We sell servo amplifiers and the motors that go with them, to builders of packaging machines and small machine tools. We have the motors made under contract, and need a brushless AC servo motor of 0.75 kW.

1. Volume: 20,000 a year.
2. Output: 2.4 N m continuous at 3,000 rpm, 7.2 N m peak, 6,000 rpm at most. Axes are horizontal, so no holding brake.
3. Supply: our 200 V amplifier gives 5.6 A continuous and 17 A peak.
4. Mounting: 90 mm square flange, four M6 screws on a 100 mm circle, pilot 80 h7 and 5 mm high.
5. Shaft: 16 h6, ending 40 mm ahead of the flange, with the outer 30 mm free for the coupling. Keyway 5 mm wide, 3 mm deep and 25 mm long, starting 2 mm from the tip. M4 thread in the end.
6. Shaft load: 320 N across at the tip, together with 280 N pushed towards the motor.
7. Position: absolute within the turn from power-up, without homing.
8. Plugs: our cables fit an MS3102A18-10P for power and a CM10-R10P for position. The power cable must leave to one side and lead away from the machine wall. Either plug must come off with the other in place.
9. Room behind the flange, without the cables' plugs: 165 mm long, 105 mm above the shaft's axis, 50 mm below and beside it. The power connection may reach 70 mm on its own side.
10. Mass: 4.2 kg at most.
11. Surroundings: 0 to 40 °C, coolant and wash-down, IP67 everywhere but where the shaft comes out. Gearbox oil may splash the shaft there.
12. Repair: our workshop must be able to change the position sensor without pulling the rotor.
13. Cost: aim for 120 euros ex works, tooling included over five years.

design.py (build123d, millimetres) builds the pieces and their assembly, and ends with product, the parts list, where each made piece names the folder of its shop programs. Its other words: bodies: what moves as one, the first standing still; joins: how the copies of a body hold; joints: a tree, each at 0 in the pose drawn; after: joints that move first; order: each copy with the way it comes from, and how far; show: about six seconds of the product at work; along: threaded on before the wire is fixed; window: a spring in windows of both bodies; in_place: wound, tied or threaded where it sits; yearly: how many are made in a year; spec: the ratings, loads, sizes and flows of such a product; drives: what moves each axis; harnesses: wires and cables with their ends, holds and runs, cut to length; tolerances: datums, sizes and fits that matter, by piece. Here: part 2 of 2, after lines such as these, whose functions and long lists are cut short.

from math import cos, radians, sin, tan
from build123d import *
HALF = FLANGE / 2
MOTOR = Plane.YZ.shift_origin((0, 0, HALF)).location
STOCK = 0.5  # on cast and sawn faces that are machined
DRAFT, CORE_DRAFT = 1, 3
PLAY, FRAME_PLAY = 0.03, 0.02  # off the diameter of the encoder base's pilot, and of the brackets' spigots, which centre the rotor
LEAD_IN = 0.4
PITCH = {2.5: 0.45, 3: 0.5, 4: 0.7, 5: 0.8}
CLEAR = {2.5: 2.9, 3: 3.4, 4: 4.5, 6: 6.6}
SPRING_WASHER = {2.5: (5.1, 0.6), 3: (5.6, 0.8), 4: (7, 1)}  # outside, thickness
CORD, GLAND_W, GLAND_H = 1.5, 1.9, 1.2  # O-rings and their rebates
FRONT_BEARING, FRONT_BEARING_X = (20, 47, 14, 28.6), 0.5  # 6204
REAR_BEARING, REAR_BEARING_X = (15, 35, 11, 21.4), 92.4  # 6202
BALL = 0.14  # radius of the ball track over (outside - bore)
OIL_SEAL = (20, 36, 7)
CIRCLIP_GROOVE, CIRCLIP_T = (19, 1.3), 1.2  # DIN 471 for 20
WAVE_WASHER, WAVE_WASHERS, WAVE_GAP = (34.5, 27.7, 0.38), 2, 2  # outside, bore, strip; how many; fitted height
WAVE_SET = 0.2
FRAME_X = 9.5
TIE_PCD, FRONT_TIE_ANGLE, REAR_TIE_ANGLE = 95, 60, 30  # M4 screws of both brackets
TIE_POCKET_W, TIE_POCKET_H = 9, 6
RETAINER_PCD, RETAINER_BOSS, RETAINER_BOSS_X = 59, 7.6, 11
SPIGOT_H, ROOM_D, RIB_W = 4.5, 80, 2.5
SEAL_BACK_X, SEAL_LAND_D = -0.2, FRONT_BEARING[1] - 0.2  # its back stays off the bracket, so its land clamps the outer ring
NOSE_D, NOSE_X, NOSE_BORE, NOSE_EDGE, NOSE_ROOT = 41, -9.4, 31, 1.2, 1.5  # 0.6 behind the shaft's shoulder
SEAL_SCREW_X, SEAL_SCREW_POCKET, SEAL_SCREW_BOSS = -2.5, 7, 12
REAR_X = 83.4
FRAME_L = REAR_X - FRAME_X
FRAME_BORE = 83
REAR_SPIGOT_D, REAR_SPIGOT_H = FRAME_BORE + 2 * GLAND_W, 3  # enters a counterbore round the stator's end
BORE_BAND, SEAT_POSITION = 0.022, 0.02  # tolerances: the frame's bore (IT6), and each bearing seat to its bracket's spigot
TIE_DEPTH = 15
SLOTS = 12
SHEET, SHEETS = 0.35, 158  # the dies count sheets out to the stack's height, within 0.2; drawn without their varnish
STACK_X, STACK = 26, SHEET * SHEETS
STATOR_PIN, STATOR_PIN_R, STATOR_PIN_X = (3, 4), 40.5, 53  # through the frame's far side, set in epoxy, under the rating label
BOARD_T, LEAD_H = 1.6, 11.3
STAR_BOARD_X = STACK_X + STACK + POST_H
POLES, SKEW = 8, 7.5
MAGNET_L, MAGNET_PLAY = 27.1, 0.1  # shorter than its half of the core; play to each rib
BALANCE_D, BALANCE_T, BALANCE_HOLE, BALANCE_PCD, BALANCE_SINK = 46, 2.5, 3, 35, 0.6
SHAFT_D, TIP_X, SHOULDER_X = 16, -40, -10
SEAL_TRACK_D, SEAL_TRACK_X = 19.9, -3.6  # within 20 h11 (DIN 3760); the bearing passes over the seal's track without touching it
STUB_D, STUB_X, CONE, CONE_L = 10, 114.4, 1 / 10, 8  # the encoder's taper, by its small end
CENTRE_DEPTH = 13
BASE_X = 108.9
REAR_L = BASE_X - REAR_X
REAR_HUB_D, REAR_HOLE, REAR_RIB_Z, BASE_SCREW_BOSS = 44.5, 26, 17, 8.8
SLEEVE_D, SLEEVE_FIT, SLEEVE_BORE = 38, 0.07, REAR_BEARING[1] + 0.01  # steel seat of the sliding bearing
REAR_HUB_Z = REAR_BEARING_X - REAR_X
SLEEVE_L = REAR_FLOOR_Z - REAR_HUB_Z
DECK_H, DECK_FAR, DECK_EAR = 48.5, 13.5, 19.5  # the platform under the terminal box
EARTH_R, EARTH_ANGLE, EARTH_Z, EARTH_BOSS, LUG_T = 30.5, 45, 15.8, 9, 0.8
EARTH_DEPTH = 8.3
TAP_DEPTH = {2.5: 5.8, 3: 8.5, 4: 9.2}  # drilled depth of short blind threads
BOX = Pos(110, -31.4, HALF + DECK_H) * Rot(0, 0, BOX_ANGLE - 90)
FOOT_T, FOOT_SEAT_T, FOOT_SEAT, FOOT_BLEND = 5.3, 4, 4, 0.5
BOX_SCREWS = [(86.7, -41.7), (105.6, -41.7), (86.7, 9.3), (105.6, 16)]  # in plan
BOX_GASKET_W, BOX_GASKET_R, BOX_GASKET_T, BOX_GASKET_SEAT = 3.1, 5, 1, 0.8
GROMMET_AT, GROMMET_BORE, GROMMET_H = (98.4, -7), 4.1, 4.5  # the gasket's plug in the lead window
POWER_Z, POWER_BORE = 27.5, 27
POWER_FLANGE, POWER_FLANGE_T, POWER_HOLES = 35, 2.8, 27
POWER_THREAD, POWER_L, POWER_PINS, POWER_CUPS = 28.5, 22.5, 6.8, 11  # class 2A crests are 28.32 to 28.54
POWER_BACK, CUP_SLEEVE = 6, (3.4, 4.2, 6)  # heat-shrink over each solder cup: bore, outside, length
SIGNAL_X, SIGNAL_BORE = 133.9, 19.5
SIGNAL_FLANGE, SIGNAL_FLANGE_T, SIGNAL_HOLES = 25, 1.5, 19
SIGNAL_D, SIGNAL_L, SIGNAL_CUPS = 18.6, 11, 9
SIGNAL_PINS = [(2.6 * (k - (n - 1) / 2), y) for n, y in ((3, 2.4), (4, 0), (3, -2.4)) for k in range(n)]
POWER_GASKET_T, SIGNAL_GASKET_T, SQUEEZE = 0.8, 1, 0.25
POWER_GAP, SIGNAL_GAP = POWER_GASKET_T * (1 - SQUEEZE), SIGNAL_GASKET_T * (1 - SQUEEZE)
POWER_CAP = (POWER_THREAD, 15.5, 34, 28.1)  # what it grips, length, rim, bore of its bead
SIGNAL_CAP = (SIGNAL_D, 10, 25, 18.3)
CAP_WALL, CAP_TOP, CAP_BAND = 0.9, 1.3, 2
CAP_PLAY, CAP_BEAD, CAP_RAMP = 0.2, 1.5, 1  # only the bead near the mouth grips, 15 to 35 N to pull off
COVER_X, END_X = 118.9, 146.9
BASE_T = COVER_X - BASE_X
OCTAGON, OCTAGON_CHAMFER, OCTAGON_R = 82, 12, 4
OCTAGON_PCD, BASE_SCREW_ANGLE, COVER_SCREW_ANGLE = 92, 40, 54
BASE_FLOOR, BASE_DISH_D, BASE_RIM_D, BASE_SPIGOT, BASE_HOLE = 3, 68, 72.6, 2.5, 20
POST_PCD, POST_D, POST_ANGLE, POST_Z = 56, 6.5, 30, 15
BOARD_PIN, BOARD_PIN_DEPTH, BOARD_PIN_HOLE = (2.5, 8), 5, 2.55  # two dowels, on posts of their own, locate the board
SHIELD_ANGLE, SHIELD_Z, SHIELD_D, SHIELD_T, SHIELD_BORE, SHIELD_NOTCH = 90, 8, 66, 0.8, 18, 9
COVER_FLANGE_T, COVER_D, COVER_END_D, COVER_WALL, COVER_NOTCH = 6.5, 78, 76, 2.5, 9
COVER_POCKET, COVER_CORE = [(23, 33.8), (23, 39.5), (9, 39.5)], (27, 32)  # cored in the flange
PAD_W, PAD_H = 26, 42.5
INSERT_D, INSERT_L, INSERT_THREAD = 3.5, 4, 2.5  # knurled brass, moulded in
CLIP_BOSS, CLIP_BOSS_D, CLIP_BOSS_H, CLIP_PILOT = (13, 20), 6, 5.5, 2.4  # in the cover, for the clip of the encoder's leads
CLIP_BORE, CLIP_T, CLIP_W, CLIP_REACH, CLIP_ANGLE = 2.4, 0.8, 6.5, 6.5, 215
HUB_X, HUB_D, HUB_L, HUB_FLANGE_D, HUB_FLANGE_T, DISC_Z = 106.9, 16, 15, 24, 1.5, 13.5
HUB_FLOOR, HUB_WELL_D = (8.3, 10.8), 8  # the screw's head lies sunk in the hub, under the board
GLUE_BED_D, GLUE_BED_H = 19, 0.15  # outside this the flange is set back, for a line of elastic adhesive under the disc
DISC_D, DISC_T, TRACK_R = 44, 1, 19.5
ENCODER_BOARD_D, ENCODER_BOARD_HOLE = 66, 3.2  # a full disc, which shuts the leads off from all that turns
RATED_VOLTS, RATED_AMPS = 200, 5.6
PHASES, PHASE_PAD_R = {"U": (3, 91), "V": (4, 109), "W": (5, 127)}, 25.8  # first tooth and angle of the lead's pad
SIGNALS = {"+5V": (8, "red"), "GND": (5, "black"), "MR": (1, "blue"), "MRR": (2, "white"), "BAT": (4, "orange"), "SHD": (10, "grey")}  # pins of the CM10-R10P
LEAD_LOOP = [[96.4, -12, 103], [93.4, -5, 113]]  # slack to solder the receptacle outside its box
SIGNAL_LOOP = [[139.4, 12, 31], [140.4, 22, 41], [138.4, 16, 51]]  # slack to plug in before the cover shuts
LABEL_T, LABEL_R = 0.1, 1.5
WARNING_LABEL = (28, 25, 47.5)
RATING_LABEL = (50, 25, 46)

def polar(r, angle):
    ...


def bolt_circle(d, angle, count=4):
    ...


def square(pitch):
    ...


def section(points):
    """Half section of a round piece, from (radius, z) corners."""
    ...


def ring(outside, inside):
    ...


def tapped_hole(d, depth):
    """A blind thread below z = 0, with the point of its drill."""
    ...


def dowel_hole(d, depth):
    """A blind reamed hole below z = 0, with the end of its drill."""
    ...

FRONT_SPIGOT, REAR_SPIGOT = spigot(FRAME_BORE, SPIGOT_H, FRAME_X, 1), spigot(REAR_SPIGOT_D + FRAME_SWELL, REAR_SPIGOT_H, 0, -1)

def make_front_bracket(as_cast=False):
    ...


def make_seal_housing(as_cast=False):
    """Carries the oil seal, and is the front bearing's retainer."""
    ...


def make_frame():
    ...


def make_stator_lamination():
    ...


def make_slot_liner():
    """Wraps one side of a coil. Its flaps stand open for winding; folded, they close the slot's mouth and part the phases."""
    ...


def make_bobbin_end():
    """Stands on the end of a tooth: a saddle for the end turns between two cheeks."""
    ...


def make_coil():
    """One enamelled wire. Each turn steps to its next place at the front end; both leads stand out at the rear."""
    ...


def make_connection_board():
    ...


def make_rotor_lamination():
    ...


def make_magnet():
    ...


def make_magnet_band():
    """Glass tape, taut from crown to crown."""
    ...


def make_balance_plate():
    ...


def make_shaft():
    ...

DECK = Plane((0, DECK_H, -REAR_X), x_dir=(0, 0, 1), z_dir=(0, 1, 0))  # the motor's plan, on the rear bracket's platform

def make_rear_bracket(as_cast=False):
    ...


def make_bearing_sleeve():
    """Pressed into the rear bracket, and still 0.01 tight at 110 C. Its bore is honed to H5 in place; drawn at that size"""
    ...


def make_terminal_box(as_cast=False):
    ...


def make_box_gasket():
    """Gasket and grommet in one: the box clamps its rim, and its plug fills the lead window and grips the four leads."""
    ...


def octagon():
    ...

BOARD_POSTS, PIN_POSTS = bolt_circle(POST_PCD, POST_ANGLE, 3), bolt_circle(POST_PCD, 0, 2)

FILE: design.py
def make_encoder_base(as_cast=False):
    pilot_r, rim_r, top = (REAR_HOLE - PLAY) / 2, BASE_RIM_D / 2, BASE_T + BASE_SPIGOT
    with BuildPart() as base:
        extrude(Pos(0, 0, -STOCK) * octagon(), BASE_T + 2 * STOCK, taper=DRAFT)
        with BuildSketch():
            Circle(pilot_r + STOCK)
        extrude(amount=-BASE_SPIGOT - STOCK, taper=2)
        with BuildSketch(Plane.XY.offset(BASE_T)):
            Circle(rim_r + STOCK)
        extrude(amount=BASE_SPIGOT, taper=2)
        with BuildSketch(Plane.XY.offset(top)):
            Circle(BASE_DISH_D / 2 + 0.3)
        extrude(amount=BASE_FLOOR - top, taper=CORE_DRAFT, mode=Mode.SUBTRACT)
        fillet(base.edges(Select.LAST).filter_by(GeomType.CIRCLE).sort_by(Axis.Z)[0], 1)
        with BuildSketch(Plane.XY.offset(BASE_FLOOR)):
            Circle(BASE_HOLE / 2)
        extrude(amount=-BASE_FLOOR - BASE_SPIGOT - 1, taper=CORE_DRAFT + 1, mode=Mode.SUBTRACT)
        # Posts of the board, its dowels and the shield
        for spots, high in ((BOARD_POSTS + PIN_POSTS, POST_Z + STOCK), (bolt_circle(POST_PCD, SHIELD_ANGLE, 3), SHIELD_Z)):
            with BuildSketch(Plane.XY.offset(BASE_FLOOR)):
                with Locations(spots):
                    Circle(POST_D / 2 + 0.3)
            extrude(amount=high - BASE_FLOOR, taper=2)
            fillet(base.edges(Select.LAST).filter_by(GeomType.CIRCLE).group_by(Axis.Z)[0], 0.8)
        # The corners are cored from the front
        with BuildSketch(Plane.XY.offset(-STOCK)):
            with PolarLocations(0, 4, 45):
                SlotArc(Edge.make_circle(BASE_DISH_D / 2 + 5, start_angle=-18, end_angle=18), 4.5)
        extrude(amount=BASE_T - BASE_FLOOR, taper=CORE_DRAFT + 1, mode=Mode.SUBTRACT)
        if as_cast:
            return base.part
        # Turned: both faces, both spigots, the posts' ends
        revolve(section([(0, -BASE_SPIGOT), (pilot_r - LEAD_IN, -BASE_SPIGOT), (pilot_r, LEAD_IN - BASE_SPIGOT), (pilot_r, 0), (OCTAGON, 0), (OCTAGON, BASE_T), (rim_r, BASE_T),
                         (rim_r, top - LEAD_IN), (rim_r - LEAD_IN, top), (rim_r - LEAD_IN, POST_Z), (0, POST_Z)]), Axis.Z, mode=Mode.INTERSECT)
        with PolarLocations(OCTAGON_PCD / 2, 4, BASE_SCREW_ANGLE):
            Hole(CLEAR[4] / 2)
        with PolarLocations(OCTAGON_PCD / 2, 4, COVER_SCREW_ANGLE):
            Hole(3 / 2)
        for angle, high, d in ((POST_ANGLE, POST_Z, 3), (SHIELD_ANGLE, SHIELD_Z, 2.5)):
            with Locations((0, 0, high)), PolarLocations(POST_PCD / 2, 3, angle):
                add(tapped_hole(d, TAP_DEPTH[d]), mode=Mode.SUBTRACT)
        with Locations((0, 0, POST_Z)), Locations(PIN_POSTS):
            add(dowel_hole(BOARD_PIN[0], BOARD_PIN_DEPTH), mode=Mode.SUBTRACT)
    return base.part


COVER_L = END_X - COVER_X
CLIP_Z = COVER_L - COVER_WALL - CLIP_BOSS_H
PAD = Plane((0, PAD_H, SIGNAL_X - COVER_X), x_dir=(0, 0, 1), z_dir=(0, 1, 0))  # seat of the encoder receptacle


def cover_room():
    mouth = COVER_D / 2 - COVER_WALL
    with BuildPart() as room:
        revolve(section([(0, 0), (mouth + GLAND_W, 0), (mouth + GLAND_W, GLAND_H), (mouth, GLAND_H), (COVER_END_D / 2 - COVER_WALL, COVER_L - COVER_WALL), (0, COVER_L - COVER_WALL)]), Axis.Z)
        fillet(room.edges().filter_by(GeomType.CIRCLE).sort_by(Axis.Z)[-1], 1)
    return room.part


def pad_cores():
    """What the slide cores in the cover: the receptacle's hole, and four pins that carry the inserts."""
    with BuildPart() as cores:
        with BuildSketch(PAD):
            Circle(SIGNAL_BORE / 2)
        extrude(amount=-10, taper=DRAFT)
        with BuildSketch(PAD):
            with Locations(square(SIGNAL_HOLES)):
                Circle(INSERT_THREAD / 2)
        extrude(amount=-INSERT_L - 1)
    return cores.part


def make_encoder_cover():
    with BuildPart() as pockets:
        with BuildSketch() as pocket:
            Polygon(*COVER_POCKET, align=None)
            fillet(pocket.vertices(), 0.8)
        extrude(amount=COVER_FLANGE_T - COVER_WALL, taper=DRAFT)
        mirror(about=Plane.XZ.rotated((0, 0, 45)))
        with BuildSketch(), Locations(COVER_CORE):
            Circle(1.7)
        extrude(amount=COVER_FLANGE_T - COVER_WALL, taper=DRAFT)
    with BuildPart() as cover:
        revolve(section([(0, 0), (COVER_D / 2, 0), (COVER_D / 2, COVER_FLANGE_T - 1), (COVER_END_D / 2, COVER_L), (0, COVER_L)]), Axis.Z)
        fillet(cover.edges().filter_by(GeomType.CIRCLE).sort_by(Axis.Z)[-1], 1)
        with BuildSketch() as flange:
            add(octagon())
            with PolarLocations(OCTAGON_PCD / 2 + 4, 4, BASE_SCREW_ANGLE):  # room for the heads of the base's screws
                SlotCenterToCenter(8, COVER_NOTCH, mode=Mode.SUBTRACT)
            fillet(flange.vertices(Select.LAST).filter_by(lambda v: Vector(v).length > OCTAGON_PCD / 2 + 2), 0.3)
        extrude(amount=COVER_FLANGE_T, taper=DRAFT)
        with BuildSketch(Plane.ZX.offset(PAD_H)):
            foot = PAD_W / 2 + COVER_L * tan(radians(DRAFT))
            Polygon((0, -foot), (COVER_L, -PAD_W / 2), (COVER_L, PAD_W / 2), (0, foot), align=None)
        extrude(amount=-12)
        add([cover_room(), pad_cores()], mode=Mode.SUBTRACT)
        with BuildSketch(Plane.XY.offset(CLIP_Z)), Locations(CLIP_BOSS):
            Circle(CLIP_BOSS_D / 2)
        extrude(amount=CLIP_BOSS_H, taper=-DRAFT)
        with BuildSketch(Plane.XY.offset(CLIP_Z)), Locations(CLIP_BOSS):
            Circle(CLIP_PILOT / 2)
        extrude(amount=CLIP_BOSS_H + 0.5, taper=DRAFT / 2, mode=Mode.SUBTRACT)
        with Locations(PAD), Locations(square(SIGNAL_HOLES)):
            Hole(INSERT_D / 2, INSERT_L)
        with PolarLocations(0, 4):
            add(pockets.part, mode=Mode.SUBTRACT)
        with PolarLocations(OCTAGON_PCD / 2, 4, COVER_SCREW_ANGLE):
            Hole(CLEAR[3] / 2)
    return cover.part


def make_encoder_shield():
    with BuildPart() as shield:
        with BuildSketch() as outline:
            Circle(SHIELD_D / 2)
            for count, angle in ((len(BOARD_POSTS), POST_ANGLE), (len(PIN_POSTS), 0)):
                with PolarLocations(POST_PCD / 2 + 4, count, angle):
                    SlotCenterToCenter(8, SHIELD_NOTCH, mode=Mode.SUBTRACT)
            fillet(outline.vertices().filter_by(lambda v: Vector(v).length > SHIELD_D / 2 - 0.1 and abs(v.Y) > 1), 1)
        extrude(amount=SHIELD_T)
        Hole(SHIELD_BORE / 2)
        with PolarLocations(POST_PCD / 2, 3, SHIELD_ANGLE):
            Hole(CLEAR[2.5] / 2)
    return shield.part


def hub_bore(z):
    """Radius of the shaft's taper at z in the hub."""
    return (STUB_D + CONE * (STUB_X - HUB_X - z)) / 2


def make_encoder_hub():
    """One M4 screw draws it on the shaft's self-locking taper, at any angle: the controller stores the angle to the poles. An M5 screw pushes it off."""
    r, flange, bed, (under, over) = HUB_D / 2, HUB_FLANGE_D / 2, GLUE_BED_D / 2, HUB_FLOOR
    with BuildPart() as hub:
        revolve(section([(hub_bore(0.3) + 0.3, 0), (r - 0.3, 0), (r, 0.3), (r, DISC_Z - HUB_FLANGE_T), (flange, DISC_Z - HUB_FLANGE_T), (flange, DISC_Z - GLUE_BED_H), (bed, DISC_Z - GLUE_BED_H),
                         (bed - GLUE_BED_H, DISC_Z), (r, DISC_Z), (r, HUB_L - 0.3), (r - 0.3, HUB_L), (HUB_WELL_D / 2, HUB_L), (HUB_WELL_D / 2, over), (5 / 2, over), (5 / 2, under),
                         (hub_bore(under), under), (hub_bore(0.3), 0.3)]), Axis.Z)
    return hub.part


def make_code_disc():
    with BuildPart() as disc:
        extrude(ring(DISC_D, HUB_D + 0.4), DISC_T)  # centred on the turning shaft, by its track, before the adhesive sets
    return disc.part


def make_encoder_board():
    with BuildPart() as board:
        with BuildSketch():
            Circle(ENCODER_BOARD_D / 2)
        extrude(amount=BOARD_T)
        for spots, d in ((BOARD_POSTS, ENCODER_BOARD_HOLE), (PIN_POSTS, BOARD_PIN_HOLE)):
            with Locations(spots):
                Hole(d / 2)
    return board.part


def shipping_cap(d, length, rim, bead):
    """Its floor lies on z = 0, and the skirt hangs below; the bead near its mouth stretches over the receptacle."""
    bore, end = (d + CAP_PLAY) / 2, CAP_TOP - length
    mouth = bore + 0.15
    skirt = mouth + CAP_WALL
    with BuildPart() as cap:
        revolve(section([(0, 0), (bore, 0), (mouth, end + CAP_BEAD + 2 * CAP_RAMP), (bead / 2, end + CAP_BEAD + CAP_RAMP), (bead / 2, end + CAP_RAMP), (mouth, end),
                         (skirt - 0.08, end), (skirt + 0.05, -CAP_BAND), (skirt + 0.55, -CAP_BAND), (skirt + 0.6, 0), (rim / 2, 0), (rim / 2, CAP_TOP), (0, CAP_TOP)]), Axis.Z)
        fillet(cap.edges().filter_by(GeomType.CIRCLE).sort_by(Axis.Z)[-1], 0.4)
    return cap.part


def make_power_cap():
    return shipping_cap(*POWER_CAP)


def make_encoder_cap():
    return shipping_cap(*SIGNAL_CAP)


def label(length, height):
    with BuildPart() as film:
        with BuildSketch():
            RectangleRounded(length, height, LABEL_R)
        extrude(amount=LABEL_T)
    return film.part


def make_warning_label():
    return label(*WARNING_LABEL[:2])


def make_rating_label():
    return label(*RATING_LABEL[:2])


# Bought parts

def square_flange(side, holes, screw, bore=0):
    with BuildSketch() as flange:
        RectangleRounded(side, side, 3)
        with Locations(square(holes)):
            Circle(screw / 2 + 0.1, mode=Mode.SUBTRACT)
        if bore:
            Circle(bore / 2, mode=Mode.SUBTRACT)
    return flange.sketch


def make_flange_gasket(side, holes, screw, bore, thick):
    with BuildPart() as gasket:
        extrude(square_flange(side, holes, screw, bore), thick / 2, both=True)
    return gasket.part


def make_power_receptacle():
    r, pitch = POWER_THREAD / 2, 25.4 / 18
    thread = [p for k in range(11) for p in ((r - 0.7, 6 + k * pitch), (r, 6.5 + k * pitch), (r, 6.9 + k * pitch))]
    with BuildPart() as shell:
        extrude(square_flange(POWER_FLANGE, POWER_HOLES, 3), POWER_FLANGE_T)
        revolve(section([(0, -POWER_BACK), (12.5, -POWER_BACK), (12.5, 0), (r - 0.2, 0), (r - 0.2, 5.6), *thread[:-1], (r, POWER_L - 0.6), (r - 0.6, POWER_L), (12.2, POWER_L), (12.2, 7), (0, 7)]), Axis.Z)
        with Locations((0, 12, 7)):  # polarising key
            Box(2, 2, POWER_L - 8, align=(Align.CENTER, Align.CENTER, Align.MIN))
        with Locations(square(POWER_PINS)):
            Cylinder(1.2, POWER_L - 3, align=(Align.CENTER, Align.CENTER, Align.MIN))
            Cylinder(CUP_SLEEVE[0] / 2, POWER_CUPS, align=(Align.CENTER, Align.CENTER, Align.MAX))
    return shell.part


def make_encoder_receptacle():
    r = SIGNAL_D / 2
    with BuildPart() as shell:
        extrude(square_flange(SIGNAL_FLANGE, SIGNAL_HOLES, 2.5), SIGNAL_FLANGE_T)
        revolve(section([(0, -6), (7.2, -6), (7.2, 0), (r, 0), (r, SIGNAL_L - 0.5), (r - 0.5, SIGNAL_L), (7, SIGNAL_L), (7, 3), (0, 3)]), Axis.Z)
        with Locations((0, 7, 3)):  # polarising key
            Box(1.5, 1.5, SIGNAL_L - 4, align=(Align.CENTER, Align.CENTER, Align.MIN))
        with Locations((0, 0, -SIGNAL_CUPS)), Locations(SIGNAL_PINS):
            Cylinder(0.5, SIGNAL_CUPS + SIGNAL_L - 2, align=(Align.CENTER, Align.CENTER, Align.MIN))
    return shell.part


def make_inner_ring(bore, outside, width, split_d):
    with BuildPart() as inner:
        extrude(ring(split_d, bore), width)
        chamfer(inner.edges().filter_by(GeomType.CIRCLE).group_by(SortBy.RADIUS)[0], 0.6)
        with Locations((0, 0, width / 2)):
            Torus((bore + outside) / 4, BALL * (outside - bore) + 0.01, mode=Mode.SUBTRACT)
    return inner.part


def make_outer_ring(bore, outside, width, split_d):
    """With the two seals, which lie below the faces."""
    with BuildPart() as outer:
        extrude(ring(outside, split_d + 0.1), width)
        chamfer(outer.edges().filter_by(GeomType.CIRCLE).group_by(SortBy.RADIUS)[-1], 0.5)
        for z in (0, width - 0.3):
            extrude(Pos(0, 0, z) * ring(outside - split_d + bore + 1, bore), 0.3, mode=Mode.SUBTRACT)
        with Locations((0, 0, width / 2)):
            Torus((bore + outside) / 4, BALL * (outside - bore))
    return outer.part


def make_oil_seal():
    """The open side with the garter spring faces the driven machine."""
    shaft, r, w = SEAL_TRACK_D / 2, OIL_SEAL[1] / 2 + 0.1, OIL_SEAL[2]
    with BuildPart() as seal:
        revolve(section([(r, 0.3), (r, w - 0.5), (r - 0.5, w), (shaft + 0.5, w), (shaft + 1.2, w - 2.5), (shaft - 0.1, 2.4), (shaft - 0.1, 2), (shaft + 0.6, 1), (shaft + 3, 1),
                         (shaft + 3, w - 1.8), (r - 2.3, w - 1.8), (r - 2.3, 0), (r - 0.3, 0)]), Axis.Z)
        with Locations((0, 0, 2.6)):
            Torus(shaft + 3, 0.8)
    return seal.part


def make_circlip():
    r = CIRCLIP_GROOVE[0] / 2
    with BuildPart() as clip:
        with BuildSketch():
            with Locations((0, -0.5)):
                Circle(r + 2.1)
            with Locations((0, r + 1.7)):
                RectangleRounded(9.5, 4.6, 1.8)
            Circle(r, mode=Mode.SUBTRACT)
            with Locations((0, r + 2)):
                Rectangle(1.5, 6, mode=Mode.SUBTRACT)
                with GridLocations(5.4, 0, 2, 1):
                    Circle(1, mode=Mode.SUBTRACT)
        extrude(amount=CIRCLIP_T)
    return clip.part


def make_wave_washer():
    """Three waves under the outer ring of the rear bearing."""
    (outside, bore, strip), steps = WAVE_WASHER, 18
    rise = (WAVE_GAP + 2 * WAVE_SET - WAVE_WASHERS * strip) / 2
    with BuildPart() as washer:
        for start in (0, 180):
            for k in range(steps + 1):
                angle = start + 180 * k / steps
                with BuildSketch(Plane.XZ.rotated((0, 0, angle))):
                    with Locations(((outside + bore) / 4, strip / 2 + rise * (1 + cos(radians(3 * angle))))):
                        Rectangle((outside - bore) / 2, strip)
            loft()
    return washer.part


def make_o_ring(bore):
    with BuildPart() as seal:
        Torus((bore + CORD) / 2, CORD / 2)
    return seal.part


def make_washer(bore, outside, thick):
    with BuildPart() as washer:
        extrude(ring(outside, bore), thick)
    return washer.part


def make_spring_washer(d):
    """Pressed flat."""
    outside, thick = SPRING_WASHER[d]
    with BuildPart() as washer:
        extrude(ring(outside, d + 0.1), thick)
        with Locations((outside / 2, 0, thick / 2)):
            Box(outside, 0.3, 3 * thick, rotation=(20, 0, 0), mode=Mode.SUBTRACT)
    return washer.part


def make_socket_screw(d, length, head_h=None, key=None):
    head_r, head_h, key = {3: 5.5, 4: 7}[d] / 2, head_h or d, key or {3: 2.5, 4: 3}[d]
    with BuildPart() as screw:
        revolve(section([(0, -length), (0.38 * d, -length), (d / 2, 0.12 * d - length), (d / 2, 0), (head_r, 0), (head_r, head_h - 0.1 * d), (head_r - 0.1 * d, head_h), (0, head_h)]), Axis.Z)
        with BuildSketch(Plane.XY.offset(head_h)):
            RegularPolygon(key / 2, 6, major_radius=False)
        extrude(amount=-0.55 * head_h, mode=Mode.SUBTRACT)
    return screw.part


def make_button_screw(d, length):
    head_d, head_h, key = {4: (7.6, 2.2, 2.5)}[d]
    with BuildPart() as screw:
        with BuildSketch(Plane.XZ):
            with BuildLine():
                shank = Polyline((0.4 * d, head_h), (0, head_h), (0, -length), (0.38 * d, -length), (d / 2, 0.12 * d - length), (d / 2, 0), (head_d / 2, 0), (head_d / 2, 0.15 * head_h))
                RadiusArc(shank @ 0, shank @ 1, 1.1 * d)
            make_face()
        revolve(axis=Axis.Z)
        with BuildSketch(Plane.XY.offset(head_h)):
            RegularPolygon(key / 2, 6, major_radius=False)
        extrude(amount=-0.6 * head_h, mode=Mode.SUBTRACT)
    return screw.part


def make_dowel(d, length):
    with BuildPart() as pin:
        Cylinder(d / 2, length, align=(Align.CENTER, Align.CENTER, Align.MIN))
        chamfer(pin.edges().filter_by(GeomType.CIRCLE), 0.1 * d)
    return pin.part


CLIP_EYE = (CLIP_REACH, 0, CLIP_BORE / 2 + CLIP_T)


def make_lead_clip():
    with BuildPart() as clip:
        with BuildSketch(Plane.XZ):
            with Locations((CLIP_REACH, 0)):
                Rectangle(CLIP_REACH + CLIP_W / 2, 2 * CLIP_T, align=(Align.MAX, Align.MIN))
            with Locations(CLIP_EYE[::2]):
                Circle(CLIP_BORE / 2 + CLIP_T)
                Circle(CLIP_BORE / 2, mode=Mode.SUBTRACT)
        extrude(amount=CLIP_W / 2, both=True)
        Hole(3.2 / 2)
    return clip.part


def make_pan_screw(d, length):
    head_d, head_h = {2.5: (5, 2.1), 2.9: (5.5, 2.4), 3: (5.6, 2.4)}[d]
    with BuildPart() as screw:
        revolve(section([(0, -length), (0.38 * d, -length), (d / 2, 0.12 * d - length), (d / 2, 0), (head_d / 2, 0), (head_d / 2, head_h), (0, head_h)]), Axis.Z)
        fillet(screw.edges().filter_by(GeomType.CIRCLE).sort_by(Axis.Z)[-1], 0.55 * head_h)
        with Locations((0, 0, head_h)), PolarLocations(0, 2, 0, 180):
            Box(head_d / 2, 0.2 * d, head_h, mode=Mode.SUBTRACT)
    return screw.part


def make_insert():
    """Plain, at the diameter of its knurl"""
    with BuildPart() as insert:
        extrude(ring(INSERT_D, INSERT_THREAD), -INSERT_L)
    return insert.part


LUG_L, LUG_BARREL_Z = 11, 1.8


def make_earth_lug():
    with BuildPart() as lug:
        with BuildSketch():
            Circle(4)
            Rectangle(LUG_L, 3, align=(Align.MIN, Align.CENTER))
            Circle(4.3 / 2, mode=Mode.SUBTRACT)
        extrude(amount=LUG_T)
        with Locations((LUG_L - 2.5, 0, LUG_BARREL_Z)):  # crimp barrel
            Cylinder(1.7, 5, rotation=(0, 90, 0))
    return lug.part


# Places

FORWARD = Rot(180, 0, 0)  # Z toward the shaft's tip


def at(x, spot=(0, 0), angle=0):
    return MOTOR * Pos(*spot, x) * Rot(0, 0, angle)


def point(place, *local):
    return list((place * Pos(*local)).position)


def way(place, *local):
    return list((place * Pos(*local)).position - place.position)


POWER = BOX * Plane.YZ.shift_origin((0, 0, POWER_Z)).location * Pos(0, 0, POWER_GAP)
SIGNAL = at(COVER_X) * PAD.location * Pos(0, 0, SIGNAL_GAP)
EARTH = at(REAR_X + EARTH_Z, polar(EARTH_R, EARTH_ANGLE), EARTH_ANGLE + 115) * FORWARD
TEETH = [360 * k / SLOTS for k in range(SLOTS)]
MAGNET_ROWS = [(STACK_X + (row + 0.5) * STACK / 2 - MAGNET_L / 2, row * SKEW) for row in (0, 1)]
MAGNET_SEATS = [at(x, angle=skew + 360 * k / POLES) for x, skew in MAGNET_ROWS for k in range(POLES)]
HUB_SEAT = at(HUB_X + HUB_FLOOR[1])
CLIP = at(COVER_X + CLIP_Z, CLIP_BOSS, CLIP_ANGLE) * FORWARD
FRONT_TIES = [at(TIE_POCKET_H, p) * FORWARD for p in bolt_circle(TIE_PCD, FRONT_TIE_ANGLE)]
REAR_TIES = [at(BASE_X - TIE_POCKET_H, p) for p in bolt_circle(TIE_PCD, REAR_TIE_ANGLE)]
BASE_SEATS = [at(COVER_X, p) for p in bolt_circle(OCTAGON_PCD, BASE_SCREW_ANGLE)]
PLAIN_WASHER = (3.2, 7, 0.5)  # ISO 7089 M3
BOX_SEATS = [Pos(*p, HALF + DECK_H + FOOT_SEAT_T + PLAIN_WASHER[2]) for p in BOX_SCREWS]
POWER_SEATS = [POWER * Pos(*p, POWER_FLANGE_T) for p in square(POWER_HOLES)]
SIGNAL_SEATS = [SIGNAL * Pos(*p, SIGNAL_FLANGE_T) for p in square(SIGNAL_HOLES)]
SHIELD_SEATS = [at(BASE_X + SHIELD_Z + SHIELD_T, p) for p in bolt_circle(POST_PCD, SHIELD_ANGLE, 3)]
BOARD_SEATS = [at(BASE_X + POST_Z + BOARD_T, p) for p in BOARD_POSTS]
COVER_SEATS = [at(COVER_X + COVER_FLANGE_T + PLAIN_WASHER[2], p) for p in bolt_circle(OCTAGON_PCD, COVER_SCREW_ANGLE)]
ON_M25, ON_M3, ON_M4 = (Pos(0, 0, thick) for _, thick in SPRING_WASHER.values())

if __name__ == "__main__":
    stator_sheet, rotor_sheet, liner, bobbin, coil = make_stator_lamination(), make_rotor_lamination(), make_slot_liner(), make_bobbin_end(), make_coil()
    magnet, band, balance_plate, frame_ring, insert = make_magnet(), make_magnet_band(), make_balance_plate(), make_o_ring(FRAME_BORE), make_insert()
    lock_m25, lock_m3, lock_m4, plain_m3 = make_spring_washer(2.5), make_spring_washer(3), make_spring_washer(4), make_washer(*PLAIN_WASHER)
    m3x10, low_m3x8, m4x16, m4x18, m4x30 = make_socket_screw(3, 10), make_socket_screw(3, 8, 2, 2), make_socket_screw(4, 16), make_socket_screw(4, 18), make_socket_screw(4, 30)
    pan_m25x5, pan_m25x6, pan_m3x8, pan_m3x12 = make_pan_screw(2.5, 5), make_pan_screw(2.5, 6), make_pan_screw(3, 8), make_pan_screw(3, 12)
    board_pin, cup_sleeve, wave_washer = make_dowel(*BOARD_PIN), make_washer(*CUP_SLEEVE), make_wave_washer()
    assembly = Compound(children=[
        at(FRAME_X) * make_frame(),  # Frame-1
        at(0) * make_front_bracket(),  # Front bracket-1
        at(SEAL_BACK_X + GLAND_H / 2) * make_o_ring(FRONT_BEARING[1]),  # Housing O-ring-1
        at(0) * make_seal_housing(),  # Seal housing-1
        at(NOSE_X + 0.3) * make_oil_seal(),  # Oil seal-1
        *[at(SEAL_SCREW_X, p) * FORWARD * low_m3x8 for p in bolt_circle(RETAINER_PCD, 45)],  # Retainer screw
        at(REAR_X) * make_rear_bracket(),  # Rear bracket-1
        at(REAR_BEARING_X) * make_bearing_sleeve(),  # Bearing sleeve-1
        *[at(x) * frame_ring for x in (FRAME_X + GLAND_H / 2, REAR_X - REAR_SPIGOT_H - GLAND_H / 2)],  # Frame O-ring
        *[place * lock_m4 for place in (*FRONT_TIES, *REAR_TIES, *BASE_SEATS, EARTH * Pos(0, 0, LUG_T), HUB_SEAT)],  # Spring washer M4
        *[place * ON_M4 * m4x16 for place in FRONT_TIES],  # Front screw
        *[place * ON_M4 * m4x30 for place in REAR_TIES],  # Rear screw
        *[at(STACK_X + k * SHEET) * stator_sheet for k in range(SHEETS)],  # Stator lamination
        at(STATOR_PIN_X, (STATOR_PIN_R, 0)) * Rot(0, 90, 0) * make_dowel(*STATOR_PIN),  # Stator pin-1
        *[at(x, angle=a + 180 / SLOTS) * turn * liner for x, turn in ((STACK_X, Location()), (STACK_X + STACK, FORWARD)) for a in TEETH],  # Slot liner

        *[at(x, angle=a) * turn * bobbin for x, turn in ((STACK_X, FORWARD), (STACK_X + STACK, Location())) for a in TEETH],  # Bobbin end
        *[at(STACK_X, angle=a) * coil for a in TEETH],  # Stator coil
        at(STAR_BOARD_X) * make_connection_board(),  # Connection board-1
        at(0) * make_shaft(),  # Shaft-1
        *[at(STACK_X + k * SHEET, angle=SKEW * (2 * k // SHEETS)) * rotor_sheet for k in range(SHEETS)],  # Rotor lamination
        *[place * magnet for place in MAGNET_SEATS],  # Rotor magnet
        *[at(x, angle=skew) * band for x, skew in MAGNET_ROWS],  # Magnet band
        *[at(x) * balance_plate for x in (STACK_X - BALANCE_T, STACK_X + STACK)],  # Balance plate
        at(FRONT_BEARING_X) * make_inner_ring(*FRONT_BEARING),  # Front bearing inner-1
        at(FRONT_BEARING_X) * make_outer_ring(*FRONT_BEARING),  # Front bearing outer-1
        at(FRONT_BEARING_X - CIRCLIP_T) * make_circlip(),  # Circlip-1
        at(REAR_BEARING_X) * make_inner_ring(*REAR_BEARING),  # Rear bearing inner-1
        at(REAR_BEARING_X) * make_outer_ring(*REAR_BEARING),  # Rear bearing outer-1
        *[at(REAR_BEARING_X + REAR_BEARING[2] - WAVE_SET + k * WAVE_WASHER[2]) * wave_washer for k in range(WAVE_WASHERS)],  # Wave washer
        EARTH * make_earth_lug(),  # Earth lug-1
        EARTH * Pos(0, 0, LUG_T) * ON_M4 * make_button_screw(4, 8),  # Earth screw-1
        Pos(REAR_X, 0, HALF + DECK_H - (BOX_GASKET_SEAT + BOX_GASKET_T) / 2) * make_box_gasket(),  # Box gasket-1
        BOX * make_terminal_box(),  # Terminal box-1
        *[place * Pos(0, 0, -PLAIN_WASHER[2]) * plain_m3 for place in (*BOX_SEATS, *COVER_SEATS)],  # Washer M3
        *[place * lock_m3 for place in (*BOX_SEATS, *POWER_SEATS, *BOARD_SEATS, *COVER_SEATS)],  # Spring washer M3
        *[place * ON_M3 * m3x10 for place in (*BOX_SEATS, *POWER_SEATS)],  # Box screw
        POWER * Pos(0, 0, -POWER_GAP / 2) * make_flange_gasket(POWER_FLANGE, POWER_HOLES, 3, POWER_BORE, POWER_GASKET_T),  # Power gasket-1
        POWER * make_power_receptacle(),  # Power receptacle-1
        *[POWER * Pos(*p, -POWER_BACK) * FORWARD * cup_sleeve for p in square(POWER_PINS)],  # Cup sleeve
        POWER * Pos(0, 0, POWER_L) * make_power_cap(),  # Power cap-1
        at(BASE_X - GLAND_H / 2) * make_o_ring(REAR_HOLE),  # Base O-ring-1
        at(BASE_X) * make_encoder_base(),  # Encoder base-1
        *[at(BASE_X + POST_Z - BOARD_PIN_DEPTH, p) * board_pin for p in PIN_POSTS],  # Board pin
        *[place * ON_M4 * m4x18 for place in BASE_SEATS],  # Base screw
        at(BASE_X + SHIELD_Z) * make_encoder_shield(),  # Encoder shield-1
        *[place * lock_m25 for place in (*SHIELD_SEATS, *SIGNAL_SEATS)],  # Spring washer small
        *[place * ON_M25 * pan_m25x5 for place in SHIELD_SEATS],  # Shield screw
        at(HUB_X) * make_encoder_hub(),  # Encoder hub-1
        at(HUB_X + DISC_Z) * make_code_disc(),  # Code disc-1
        HUB_SEAT * ON_M4 * make_socket_screw(4, 12),  # Hub screw-1
        at(BASE_X + POST_Z) * make_encoder_board(),  # Encoder board-1
        *[place * ON_M3 * pan_m3x8 for place in BOARD_SEATS],  # Board screw
        at(COVER_X + GLAND_H / 2) * make_o_ring(COVER_D - 2 * COVER_WALL),  # Cover O-ring-1
        at(COVER_X) * make_encoder_cover(),  # Encoder cover-1
        *[place * ON_M3 * pan_m3x12 for place in COVER_SEATS],  # Cover screw
        CLIP * make_lead_clip(),  # Lead clip-1
        CLIP * Pos(0, 0, 2 * CLIP_T) * make_pan_screw(2.9, 6.5),  # Clip screw-1
        *[SIGNAL * Pos(*p, -SIGNAL_GAP) * insert for p in square(SIGNAL_HOLES)],  # Insert
        SIGNAL * Pos(0, 0, -SIGNAL_GAP / 2) * make_flange_gasket(SIGNAL_FLANGE, SIGNAL_HOLES, 2.5, SIGNAL_BORE, SIGNAL_GASKET_T),  # Encoder gasket-1
        SIGNAL * make_encoder_receptacle(),  # Encoder receptacle-1
        *[place * ON_M25 * pan_m25x6 for place in SIGNAL_SEATS],  # Receptacle screw
        SIGNAL * Pos(0, 0, SIGNAL_L) * make_encoder_cap(),  # Encoder cap-1
        Location((WARNING_LABEL[2], -HALF, HALF), (90, 0, 0)) * make_warning_label(),  # Warning label-1
        Location((RATING_LABEL[2], HALF, HALF), (-90, 0, 0)) * make_rating_label(),  # Rating label-1
    ])


def copies(piece, count, first=1):
    return [f"{piece}-{k}" for k in range(first, first + count)]


def made(folder, material, finish, **more):
    return {"folder": folder, "material": material, "finish": finish, **more}


def bought(name, material, finish, grams, **more):
    return {"bought": name, "material": material, "finish": finish, "grams": grams, **more}


def taps(d, places, depth):
    return [{"male": False, "d": d, "pitch": PITCH[d], "from": point(p, 0, 0, 0), "to": point(p, 0, 0, -depth)} for p in places]


def blind_taps(d, places, drilled=None):
    return taps(d, places, (drilled or TAP_DEPTH[d]) - 1.5 * PITCH[d])


def around(pcd, angle, z, count=4, turn=Location()):
    return [Pos(*p, z) * turn for p in bolt_circle(pcd, angle, count)]


def centred(corners, seat_d, seat_z):
    """Tolerances of a bracket: its joint face and its spigot locate the bearing's seat."""
    _, (r, end), (_, face) = corners
    skin = [0, -r, (end + face) / 2]
    return {"datums": [[0, -(r + HALF) / 2, face], skin],
            "features": [{"at": skin, "size": "h6"}, {"at": [0, 0, seat_z], "d": seat_d, "size": "H7", "position": SEAT_POSITION}]}


def put(names, side, travel=40):
    return {"put": [names] if isinstance(names, str) else names, "from": side, "travel": travel}


FRONT, REAR, ABOVE = [-1, 0, 0], [1, 0, 0], [0, 0, 1]
OUTWARD = way(POWER, 0, 0, 1)
STATOR_SHEETS, ROTOR_SHEETS = copies("Stator lamination", SHEETS), copies("Rotor lamination", SHEETS)
COILS, MAGNETS = copies("Stator coil", SLOTS), copies("Rotor magnet", 2 * POLES)
BLACK, RED = "#16181c paint", "#e8392c plastic"
BEARING_6204, BEARING_6202 = {"bought": "BEARING 6204"}, {"bought": "BEARING 6202"}

product = {
    "name": "Brushless AC servo motor, 0.75 kW",
    "yearly": 20000,
    "pieces": {
        # Flange face, pilot, seats, joint faces and earth boss are masked and stay bare, which earths the housings through each other; one finish each
        "Frame": made("frame", "aluminium 6063-T6", BLACK, threads=blind_taps(4, around(TIE_PCD, FRONT_TIE_ANGLE, 0, turn=FORWARD) + around(TIE_PCD, REAR_TIE_ANGLE, FRAME_L), TIE_DEPTH)),
        "Front bracket": made("front_bracket", "aluminium A380", BLACK, threads=blind_taps(3, around(RETAINER_PCD, 45, 0, turn=FORWARD))),
        "Seal housing": made("seal_housing", "aluminium A380", "aluminium"),
        "Bearing sleeve": made("bearing_sleeve", "steel C45", "steel"),
        "Rear bracket": made("rear_bracket", "aluminium A380", BLACK, threads=blind_taps(3, [DECK.location * Pos(*p) for p in BOX_SCREWS], TAP_DEPTH[3] - 1.5)
                             + blind_taps(4, around(OCTAGON_PCD, BASE_SCREW_ANGLE, REAR_L)) + blind_taps(4, around(2 * EARTH_R, EARTH_ANGLE, EARTH_Z, 1, FORWARD), EARTH_DEPTH)),
        "Terminal box": made("terminal_box", "aluminium A380", BLACK, threads=blind_taps(3, [Plane.YZ.location * Pos(x, y + POWER_Z) for x, y in square(POWER_HOLES)])),
        "Encoder base": made("encoder_base", "aluminium A380", BLACK, threads=taps(3, around(OCTAGON_PCD, COVER_SCREW_ANGLE, BASE_T), BASE_T)
                             + blind_taps(3, around(POST_PCD, POST_ANGLE, POST_Z, 3)) + blind_taps(2.5, around(POST_PCD, SHIELD_ANGLE, SHIELD_Z, 3))),
        "Encoder cover": made("encoder_cover", "PBT-GF30 V0", "#2c2f36 plastic"),
        "Encoder shield": made("encoder_shield", "galvanised steel DX51D", "zinc steel"),
        # Ferritic stainless grows within 2 ppm/K of the glass disc
        "Encoder hub": made("encoder_hub", "stainless steel 430", "steel", threads=taps(5, [Pos(0, 0, HUB_FLOOR[1])], HUB_FLOOR[1] - HUB_FLOOR[0])),
        "Encoder board": made("encoder_board", "FR4", "green"),
        "Connection board": made("connection_board", "FR4", "green"),
        "Stator lamination": made("stator_lamination", "electrical steel M270-35A", "steel"),
        "Slot liner": made("slot_liner", "PPSU", "#efe9d5 plastic"),
        "Bobbin end": made("bobbin_end", "PPS-GF40", "#cdbb8a plastic"),
        "Stator coil": made("stator_coil", "copper", "copper", flexible=True),  # enamelled, class F; drawn as bare wire
        "Shaft": made("shaft", "steel C45", "steel", threads=blind_taps(4, [Pos(0, 0, TIP_X) * FORWARD, Pos(0, 0, STUB_X)], CENTRE_DEPTH)),
        "Rotor lamination": made("rotor_lamination", "electrical steel M270-35A", "steel"),
        "Balance plate": made("balance_plate", "brass C260", "brass"),
        "Box gasket": made("box_gasket", "rubber NBR", "black rubber"),
        "Power cap": made("power_cap", "LDPE", RED, flexible=True),
        "Encoder cap": made("encoder_cap", "LDPE", RED, flexible=True),
        "Warning label": made("warning_label", "PET", "white plastic"),
        "Rating label": made("rating_label", "PET", "white plastic"),
        "Rotor magnet": bought("NdFeB arc magnet N48SH, nickel-plated", "NdFeB", "nickel", 9),
        "Magnet band": bought("glass-fibre banding tape 0.3 mm, class F", "fabric", "#d8d2b0 plastic", 2),
        "Front bearing inner": BEARING_6204, "Front bearing outer": BEARING_6204,
        "Rear bearing inner": BEARING_6202, "Rear bearing outer": BEARING_6202,
        "Oil seal": bought("radial shaft seal 20x36x7", "rubber FKM", "#4a342e rubber", 8),
        "Circlip": bought("circlip DIN 471 20x1.2", "spring steel", "blackened steel", 1.4, flexible=True),
        "Wave washer": bought("wave spring washer 34.5x27.7x0.38, 45 N", "spring steel", "blackened steel", 1, flexible=True),
        "Code disc": bought("reflective soda-lime glass code disc 44 mm, absolute track", "glass", "chrome", 3.3),
        "Power receptacle": bought("receptacle MS3102A18-10P, 4 pins, 500 V 23 A", "aluminium", "#1c1f1e paint", 28),
        "Encoder receptacle": bought("receptacle CM10-R10P, 10 pins, 200 V 3 A", "zinc", "nickel", 14),
        "Power gasket": bought("receptacle flange gasket, shell size 18", "rubber NBR", "black rubber", 0.4),
        "Encoder gasket": bought("receptacle flange gasket, CM10", "rubber NBR", "black rubber", 0.3),
        "Earth lug": bought("crimp ring terminal M4, 1.25 mm2", "copper", "tin", 0.7),
        "Cup sleeve": bought("heat-shrink sleeve 4.8/2.4, 600 V, 135 C", "LDPE", "black plastic", 0.03, flexible=True),
        "Lead clip": bought("cable P-clip 2.4 mm, heat-stabilised nylon", "PA6", "black plastic", 0.15, flexible=True),
        "Clip screw": {"bought": "TAPPING 2.9x6.5", "finish": "zinc steel"},
        "Stator pin": {"bought": "ISO2338 3x4"},
        "Board pin": {"bought": "ISO2338 2.5x8"},
        "Frame O-ring": {"bought": "ORING 83x1.5", "material": "rubber FKM"},
        "Housing O-ring": {"bought": "ORING 47x1.5", "material": "rubber FKM"},
        "Base O-ring": {"bought": "ORING 26x1.5", "material": "rubber FKM"},
        "Cover O-ring": {"bought": "ORING 73x1.5", "material": "rubber NBR"},
        # Tightened crosswise to 0.5 N m and no more: the seal housing bridges from these screws to the bearing
        "Retainer screw": bought("low-head socket screw DIN 7984 M3x8 with locking patch", "steel", "zinc steel", 0.7,
                                 threads=[{"male": True, "d": 3, "pitch": PITCH[3], "from": [0, 0, 0], "to": [0, 0, -8]}]),
        "Front screw": {"bought": "ISO4762 M4x16", "finish": "zinc steel"},
        "Rear screw": {"bought": "ISO4762 M4x30", "finish": "zinc steel"},
        "Base screw": {"bought": "ISO4762 M4x18", "finish": "zinc steel"},
        "Hub screw": {"bought": "ISO4762 M4x12", "finish": "zinc steel"},
        "Box screw": {"bought": "ISO4762 M3x10", "finish": "zinc steel"},
        "Earth screw": {"bought": "ISO7380 M4x8", "finish": "zinc steel"},
        "Shield screw": {"bought": "ISO7045 M2.5x5", "finish": "zinc steel"},
        "Board screw": {"bought": "ISO7045 M3x8", "finish": "zinc steel"},
        "Cover screw": {"bought": "ISO7045 M3x12", "finish": "zinc steel"},
        "Receptacle screw": {"bought": "ISO7045 M2.5x6", "finish": "zinc steel"},
        "Insert": {"bought": "INSERT M2.5x4"},
        "Washer M3": {"bought": "ISO7089 M3", "finish": "zinc steel"},
        "Spring washer small": bought("spring washer DIN 127 M2.5", "spring steel", "zinc steel", 0.07),
        "Spring washer M3": bought("spring washer DIN 7980 M3", "spring steel", "zinc steel", 0.1),
        "Spring washer M4": bought("spring washer DIN 7980 M4", "spring steel", "zinc steel", 0.2),
    },
    "tolerances": {
        "Frame": {"features": [*[{"at": [0, 0, z], "d": FRAME_BORE, "size": [-BORE_BAND, 0]} for z in (SPIGOT_H, FRAME_L / 2)],
                               {"at": [0, 0, FRAME_L - REAR_SPIGOT_H / 2], "d": REAR_SPIGOT_D, "size": "H6"}]},
        "Front bracket": centred(FRONT_SPIGOT, FRONT_BEARING[1], FRONT_BEARING_X + FRONT_BEARING[2] / 2),
        "Rear bracket": centred(REAR_SPIGOT, SLEEVE_D, REAR_HUB_Z + SLEEVE_L / 2),
    },
    "bodies": {
        "stator": ["Frame-1"],
        "rotor": ["Shaft-1", *ROTOR_SHEETS, *MAGNETS, *copies("Magnet band", 2), *copies("Balance plate", 2), "Front bearing inner-1", "Rear bearing inner-1", "Circlip-1",
                  "Encoder hub-1", "Code disc-1", "Spring washer M4-14", "Hub screw-1"],
    },
    "joins": [
        # Bonding varnish makes one core of the stator's sheets. The frame is shrunk over all but the last seven; every 16th is listed
        *[[sheet, following, "glue"] for sheet, following in zip(STATOR_SHEETS, STATOR_SHEETS[1:])],
        *[[sheet, "Frame-1", "press"] for sheet in STATOR_SHEETS[:-7:16]],
        [*STATOR_SHEETS[SHEETS // 2:][:2], "weld"],  # the seam that closes the wound core runs over all sheets; one pair is listed
        ["Stator pin-1", "Frame-1", "press"],
        ["Bearing sleeve-1", "Rear bracket-1", "press"],
        *[[pin, "Encoder base-1", "press"] for pin in copies("Board pin", 2)],
        *[[sleeve, "Power receptacle-1", "press"] for sleeve in copies("Cup sleeve", 4)],
        *[[piece, "Shaft-1", "press"] for piece in (*ROTOR_SHEETS, *copies("Balance plate", 2), "Front bearing inner-1", "Rear bearing inner-1")],
        # The winding's varnish bonds liners, bobbins and coils to each other and all along the core; one join of each is listed
        *[[liner, STATOR_SHEETS[0], "glue"] for liner in copies("Slot liner", 2 * SLOTS)],
        *[[end, STATOR_SHEETS[-(k // SLOTS)], "glue"] for k, end in enumerate(copies("Bobbin end", 2 * SLOTS))],
        *[[coil, end, "glue"] for coil, end in zip(COILS, copies("Bobbin end", SLOTS, SLOTS + 1))],
        *[[coil, "Connection board-1", "solder"] for coil in COILS],
        *[["Connection board-1", end, "glue"] for end in copies("Bobbin end", SLOTS, SLOTS + 1)],
        # Epoxy bonds each magnet to the sheets under it, between their ribs, and that carries the torque; only the middle sheet is listed
        *[[magnet, ROTOR_SHEETS[SHEETS // 4 + k // POLES * SHEETS // 2], "glue"] for k, magnet in enumerate(MAGNETS)],
        *[[f"Magnet band-{k // POLES + 1}", magnet, "glue"] for k, magnet in enumerate(MAGNETS)],
        ["Oil seal-1", "Seal housing-1", "press"],
        ["Code disc-1", "Encoder hub-1", "glue"],
        *[["Encoder cover-1", insert, "overmould"] for insert in copies("Insert", 4)],
        ["Power cap-1", "Power receptacle-1", "press"],
        ["Encoder cap-1", "Encoder receptacle-1", "press"],
        ["Warning label-1", "Frame-1", "glue"],
        ["Rating label-1", "Frame-1", "glue"],
    ],
    "joints": [{"name": "shaft", "type": "hinge", "on": "stator", "moves": "rotor", "at": [0, 0, HALF], "axis": [1, 0, 0]}],
    # 108 turns a phase give 0.44 N m/A when hot: 2.4 N m within 5.6 A, 7.2 N m at 16.8 A, and 173 V between the lines at 6000 rpm when cold
    "drives": [{"joint": "shaft", "by": ["Stator coil-1", "Rotor magnet-1"], "rated": 2.4, "peak": 7.2, "speed": 6000 * 6, "brake": False}],
    # The rails come from the servo amplifier, which stands in its own cabinet with the breaker, the overload trip and the stop circuit:
    #   U, V, W: 200 V class, 5.6 A rated, 17 A peak; power receptacle A, B, C to the connection board and the coils; D is protective earth
    #   +5V, 0.3 A, and the 3.6 V battery: encoder receptacle to the encoder board, which answers on the pair MR, MRR
    "harnesses": [
        {"name": "Motor leads", "after": "Connection board-1",
         "ends": {"stator": {"board": "Connection board-1", "ref": "J1", "out": REAR},
                  "earth": {"on": "Rear bracket-1", "drawn": "Earth lug-1", "by": "ring M4", "at": point(EARTH, LUG_L, 0, LUG_BARREL_Z), "out": way(EARTH, 1, 0, 0)},
                  "socket": {"on": "Power receptacle-1", "by": "solder", "at": point(POWER, 0, 0, -POWER_CUPS), "out": way(POWER, 0, 0, -1),
                             "pins": {pin: point(POWER, *p, -POWER_CUPS) for pin, p in zip("ADCB", square(POWER_PINS))}}},
         "holds": {"window": {"by": "Box gasket-1", "at": [*GROMMET_AT, HALF + DECK_H - (BOX_GASKET_SEAT + GROMMET_H) / 2], "along": ABOVE, "after": "Box gasket-1"}},
         "runs": [["stator", 30, "window"], ["earth", 33, "window"], {"via": ["window", 62, *LEAD_LOOP, "socket"], "cover": "white braid"}],  # glass sleeving in the box
         "wires": [*[[phase, f"stator.{k + 1}", f"socket.{'ABC'[k]}", f"AWG18 PTFE {colour}", RATED_AMPS] for k, (phase, colour) in enumerate(zip(PHASES, ("red", "white", "black")))],
                   ["PE", "earth.1", "socket.D", "AWG18 PTFE green-yellow"]]},
        {"name": "Encoder leads", "after": "Clip screw-1",
         "ends": {"board": {"board": "Encoder board-1", "ref": "J1", "after": "Cover O-ring-1"},
                  "socket": {"on": "Encoder receptacle-1", "by": "solder", "at": point(SIGNAL, 0, 0, -SIGNAL_CUPS), "out": way(SIGNAL, 0, 0, -1),
                             "pins": {str(pin): point(SIGNAL, *SIGNAL_PINS[pin - 1], -SIGNAL_CUPS) for pin, _ in SIGNALS.values()}}},
         "holds": {"cover": {"by": "Lead clip-1", "at": point(CLIP, *CLIP_EYE), "along": way(CLIP, 0, 1, 0)}},
         "runs": [{"via": ["board", 66, *SIGNAL_LOOP, "cover", 23, "socket"], "cover": "twisted"}],
         "wires": [[net, f"board.{k + 1}", f"socket.{pin}", f"AWG28 PTFE {colour}", 0.3 if k < 2 else 0.05] for k, (net, (pin, colour)) in enumerate(SIGNALS.items())]},
    ],
    "order": [
        {"group": "stator", "steps": [
            {"put": STATOR_SHEETS[:1]},
            *[put(sheet, REAR, 5) for sheet in STATOR_SHEETS[1:]],
            # The core lies opened out from here until it is wound; then it is closed on a mandrel and its seam is welded. It is drawn closed throughout
            put(copies("Slot liner", SLOTS), REAR, 65),
            put(copies("Slot liner", SLOTS, SLOTS + 1), REAR, 65),
            put(copies("Bobbin end", SLOTS), FRONT, 10),
            put(copies("Bobbin end", SLOTS, SLOTS + 1), REAR, 10),
            {"put": COILS, "in_place": "wound"},
            put("Connection board-1", REAR, 10),
        ]},
        {"put": ["Frame-1"]},
        put("@stator", REAR, 80),
        put("Stator pin-1", [0, 1, 0]),
        put("Frame O-ring-2", REAR),
        {"group": "rear bracket", "steps": [
            {"put": ["Rear bracket-1"]},
            *[put(piece, FRONT) for piece in ("Bearing sleeve-1", "Earth lug-1", "Spring washer M4-13", "Earth screw-1", *copies("Wave washer", WAVE_WASHERS))],
        ]},
        put("@rear bracket", REAR),
        put(copies("Spring washer M4", 4, 5), REAR),
        put(copies("Rear screw", 4), REAR),
        {"group": "seal housing", "steps": [{"put": ["Seal housing-1"]}, put("Oil seal-1", FRONT)]},
        {"group": "front bracket", "steps": [{"put": ["Front bracket-1"]}, put(["Front bearing inner-1", "Front bearing outer-1"], FRONT)]},
        {"group": "rotor", "steps": [
            {"put": ["Shaft-1"]},
            # The sheets go on warm, as two bonded stacks. All pressing is done before the magnets come, which are magnetised after banding
            *[put(piece, REAR, 100) for piece in ("Balance plate-1", *ROTOR_SHEETS, "Balance plate-2")],
            *[put(magnet, way(place, 1, 0, 0), 10) for magnet, place in zip(MAGNETS, MAGNET_SEATS)],
            *[{"put": [band], "in_place": "wound"} for band in copies("Magnet band", 2)],
            put(["Rear bearing inner-1", "Rear bearing outer-1"], REAR),
            # The front bearing is pressed on by its inner ring, with the bracket round it
            *[put(piece, FRONT, 70) for piece in ("@front bracket", "Circlip-1", "Housing O-ring-1", "@seal housing", copies("Retainer screw", 4))],
            put("Frame O-ring-1", REAR, 115),
        ]},
        put("@rotor", FRONT, 120),
        put(copies("Spring washer M4", 4), FRONT),
        put(copies("Front screw", 4), FRONT, 60),
        {"group": "encoder base", "steps": [{"put": ["Encoder base-1"]}, put(copies("Board pin", 2), REAR)]},
        {"group": "power receptacle", "steps": [{"put": ["Power receptacle-1"]}, put(copies("Cup sleeve", 4), way(POWER, 0, 0, -1))]},
        {"group": "cover", "steps": [
            {"put": ["Encoder cover-1"]},
            put(copies("Insert", 4), ABOVE),  # they leave the mould in the cover; listed as a step
            *[put(piece, ABOVE) for piece in ("Encoder gasket-1", "Encoder receptacle-1", copies("Spring washer small", 4, 4), copies("Receptacle screw", 4))],
            *[put(piece, FRONT) for piece in ("Lead clip-1", "Clip screw-1")],
        ]},
        *[put(piece, REAR) for piece in ("Base O-ring-1", "@encoder base", copies("Spring washer M4", 4, 9), copies("Base screw", 4), "Encoder shield-1",
                                         copies("Spring washer small", 3), copies("Shield screw", 3), "Encoder hub-1", "Spring washer M4-14", "Hub screw-1", "Code disc-1",
                                         "Encoder board-1", copies("Spring washer M3", 3, 9), copies("Board screw", 3),
                                         "Cover O-ring-1", "@cover", copies("Washer M3", 4, 5), copies("Spring washer M3", 4, 12), copies("Cover screw", 4))],
        *[put(piece, ABOVE, 60) for piece in ("Box gasket-1", "Terminal box-1", copies("Washer M3", 4), copies("Spring washer M3", 4), copies("Box screw", 4))],
        *[put(piece, OUTWARD) for piece in ("Power gasket-1", "@power receptacle", copies("Spring washer M3", 4, 5), copies("Box screw", 4, 5), "Power cap-1")],
        put("Encoder cap-1", ABOVE, 60),
        put("Warning label-1", [0, -1, 0]),
        put("Rating label-1", [0, 1, 0]),
    ],
    "show": [{"move": {"shaft": 90}, "seconds": 0.7}, {"move": {"shaft": 180}, "seconds": 0.7}, {"move": {"shaft": 360}, "seconds": 1},
             {"move": {"shaft": 1080}, "seconds": 2, "steady": True}, {"move": {"shaft": 0}, "seconds": 2}],
    "spec": {"grams": 3750, "size": [END_X - TIP_X, None, None], "volts": 200, "watts": 750, "ip": 67, "mates": [["Front bracket-1", "PCD 100"]],
             "loads": [{"on": "Shaft-1", "newtons": 320, "way": [0, 0, -1], "at": [TIP_X, 0, HALF]}, {"on": "Shaft-1", "newtons": 280, "way": [1, 0, 0], "at": [TIP_X, 0, HALF]},
                       {"joint": "shaft", "newton_metres": 7.2}]},
}
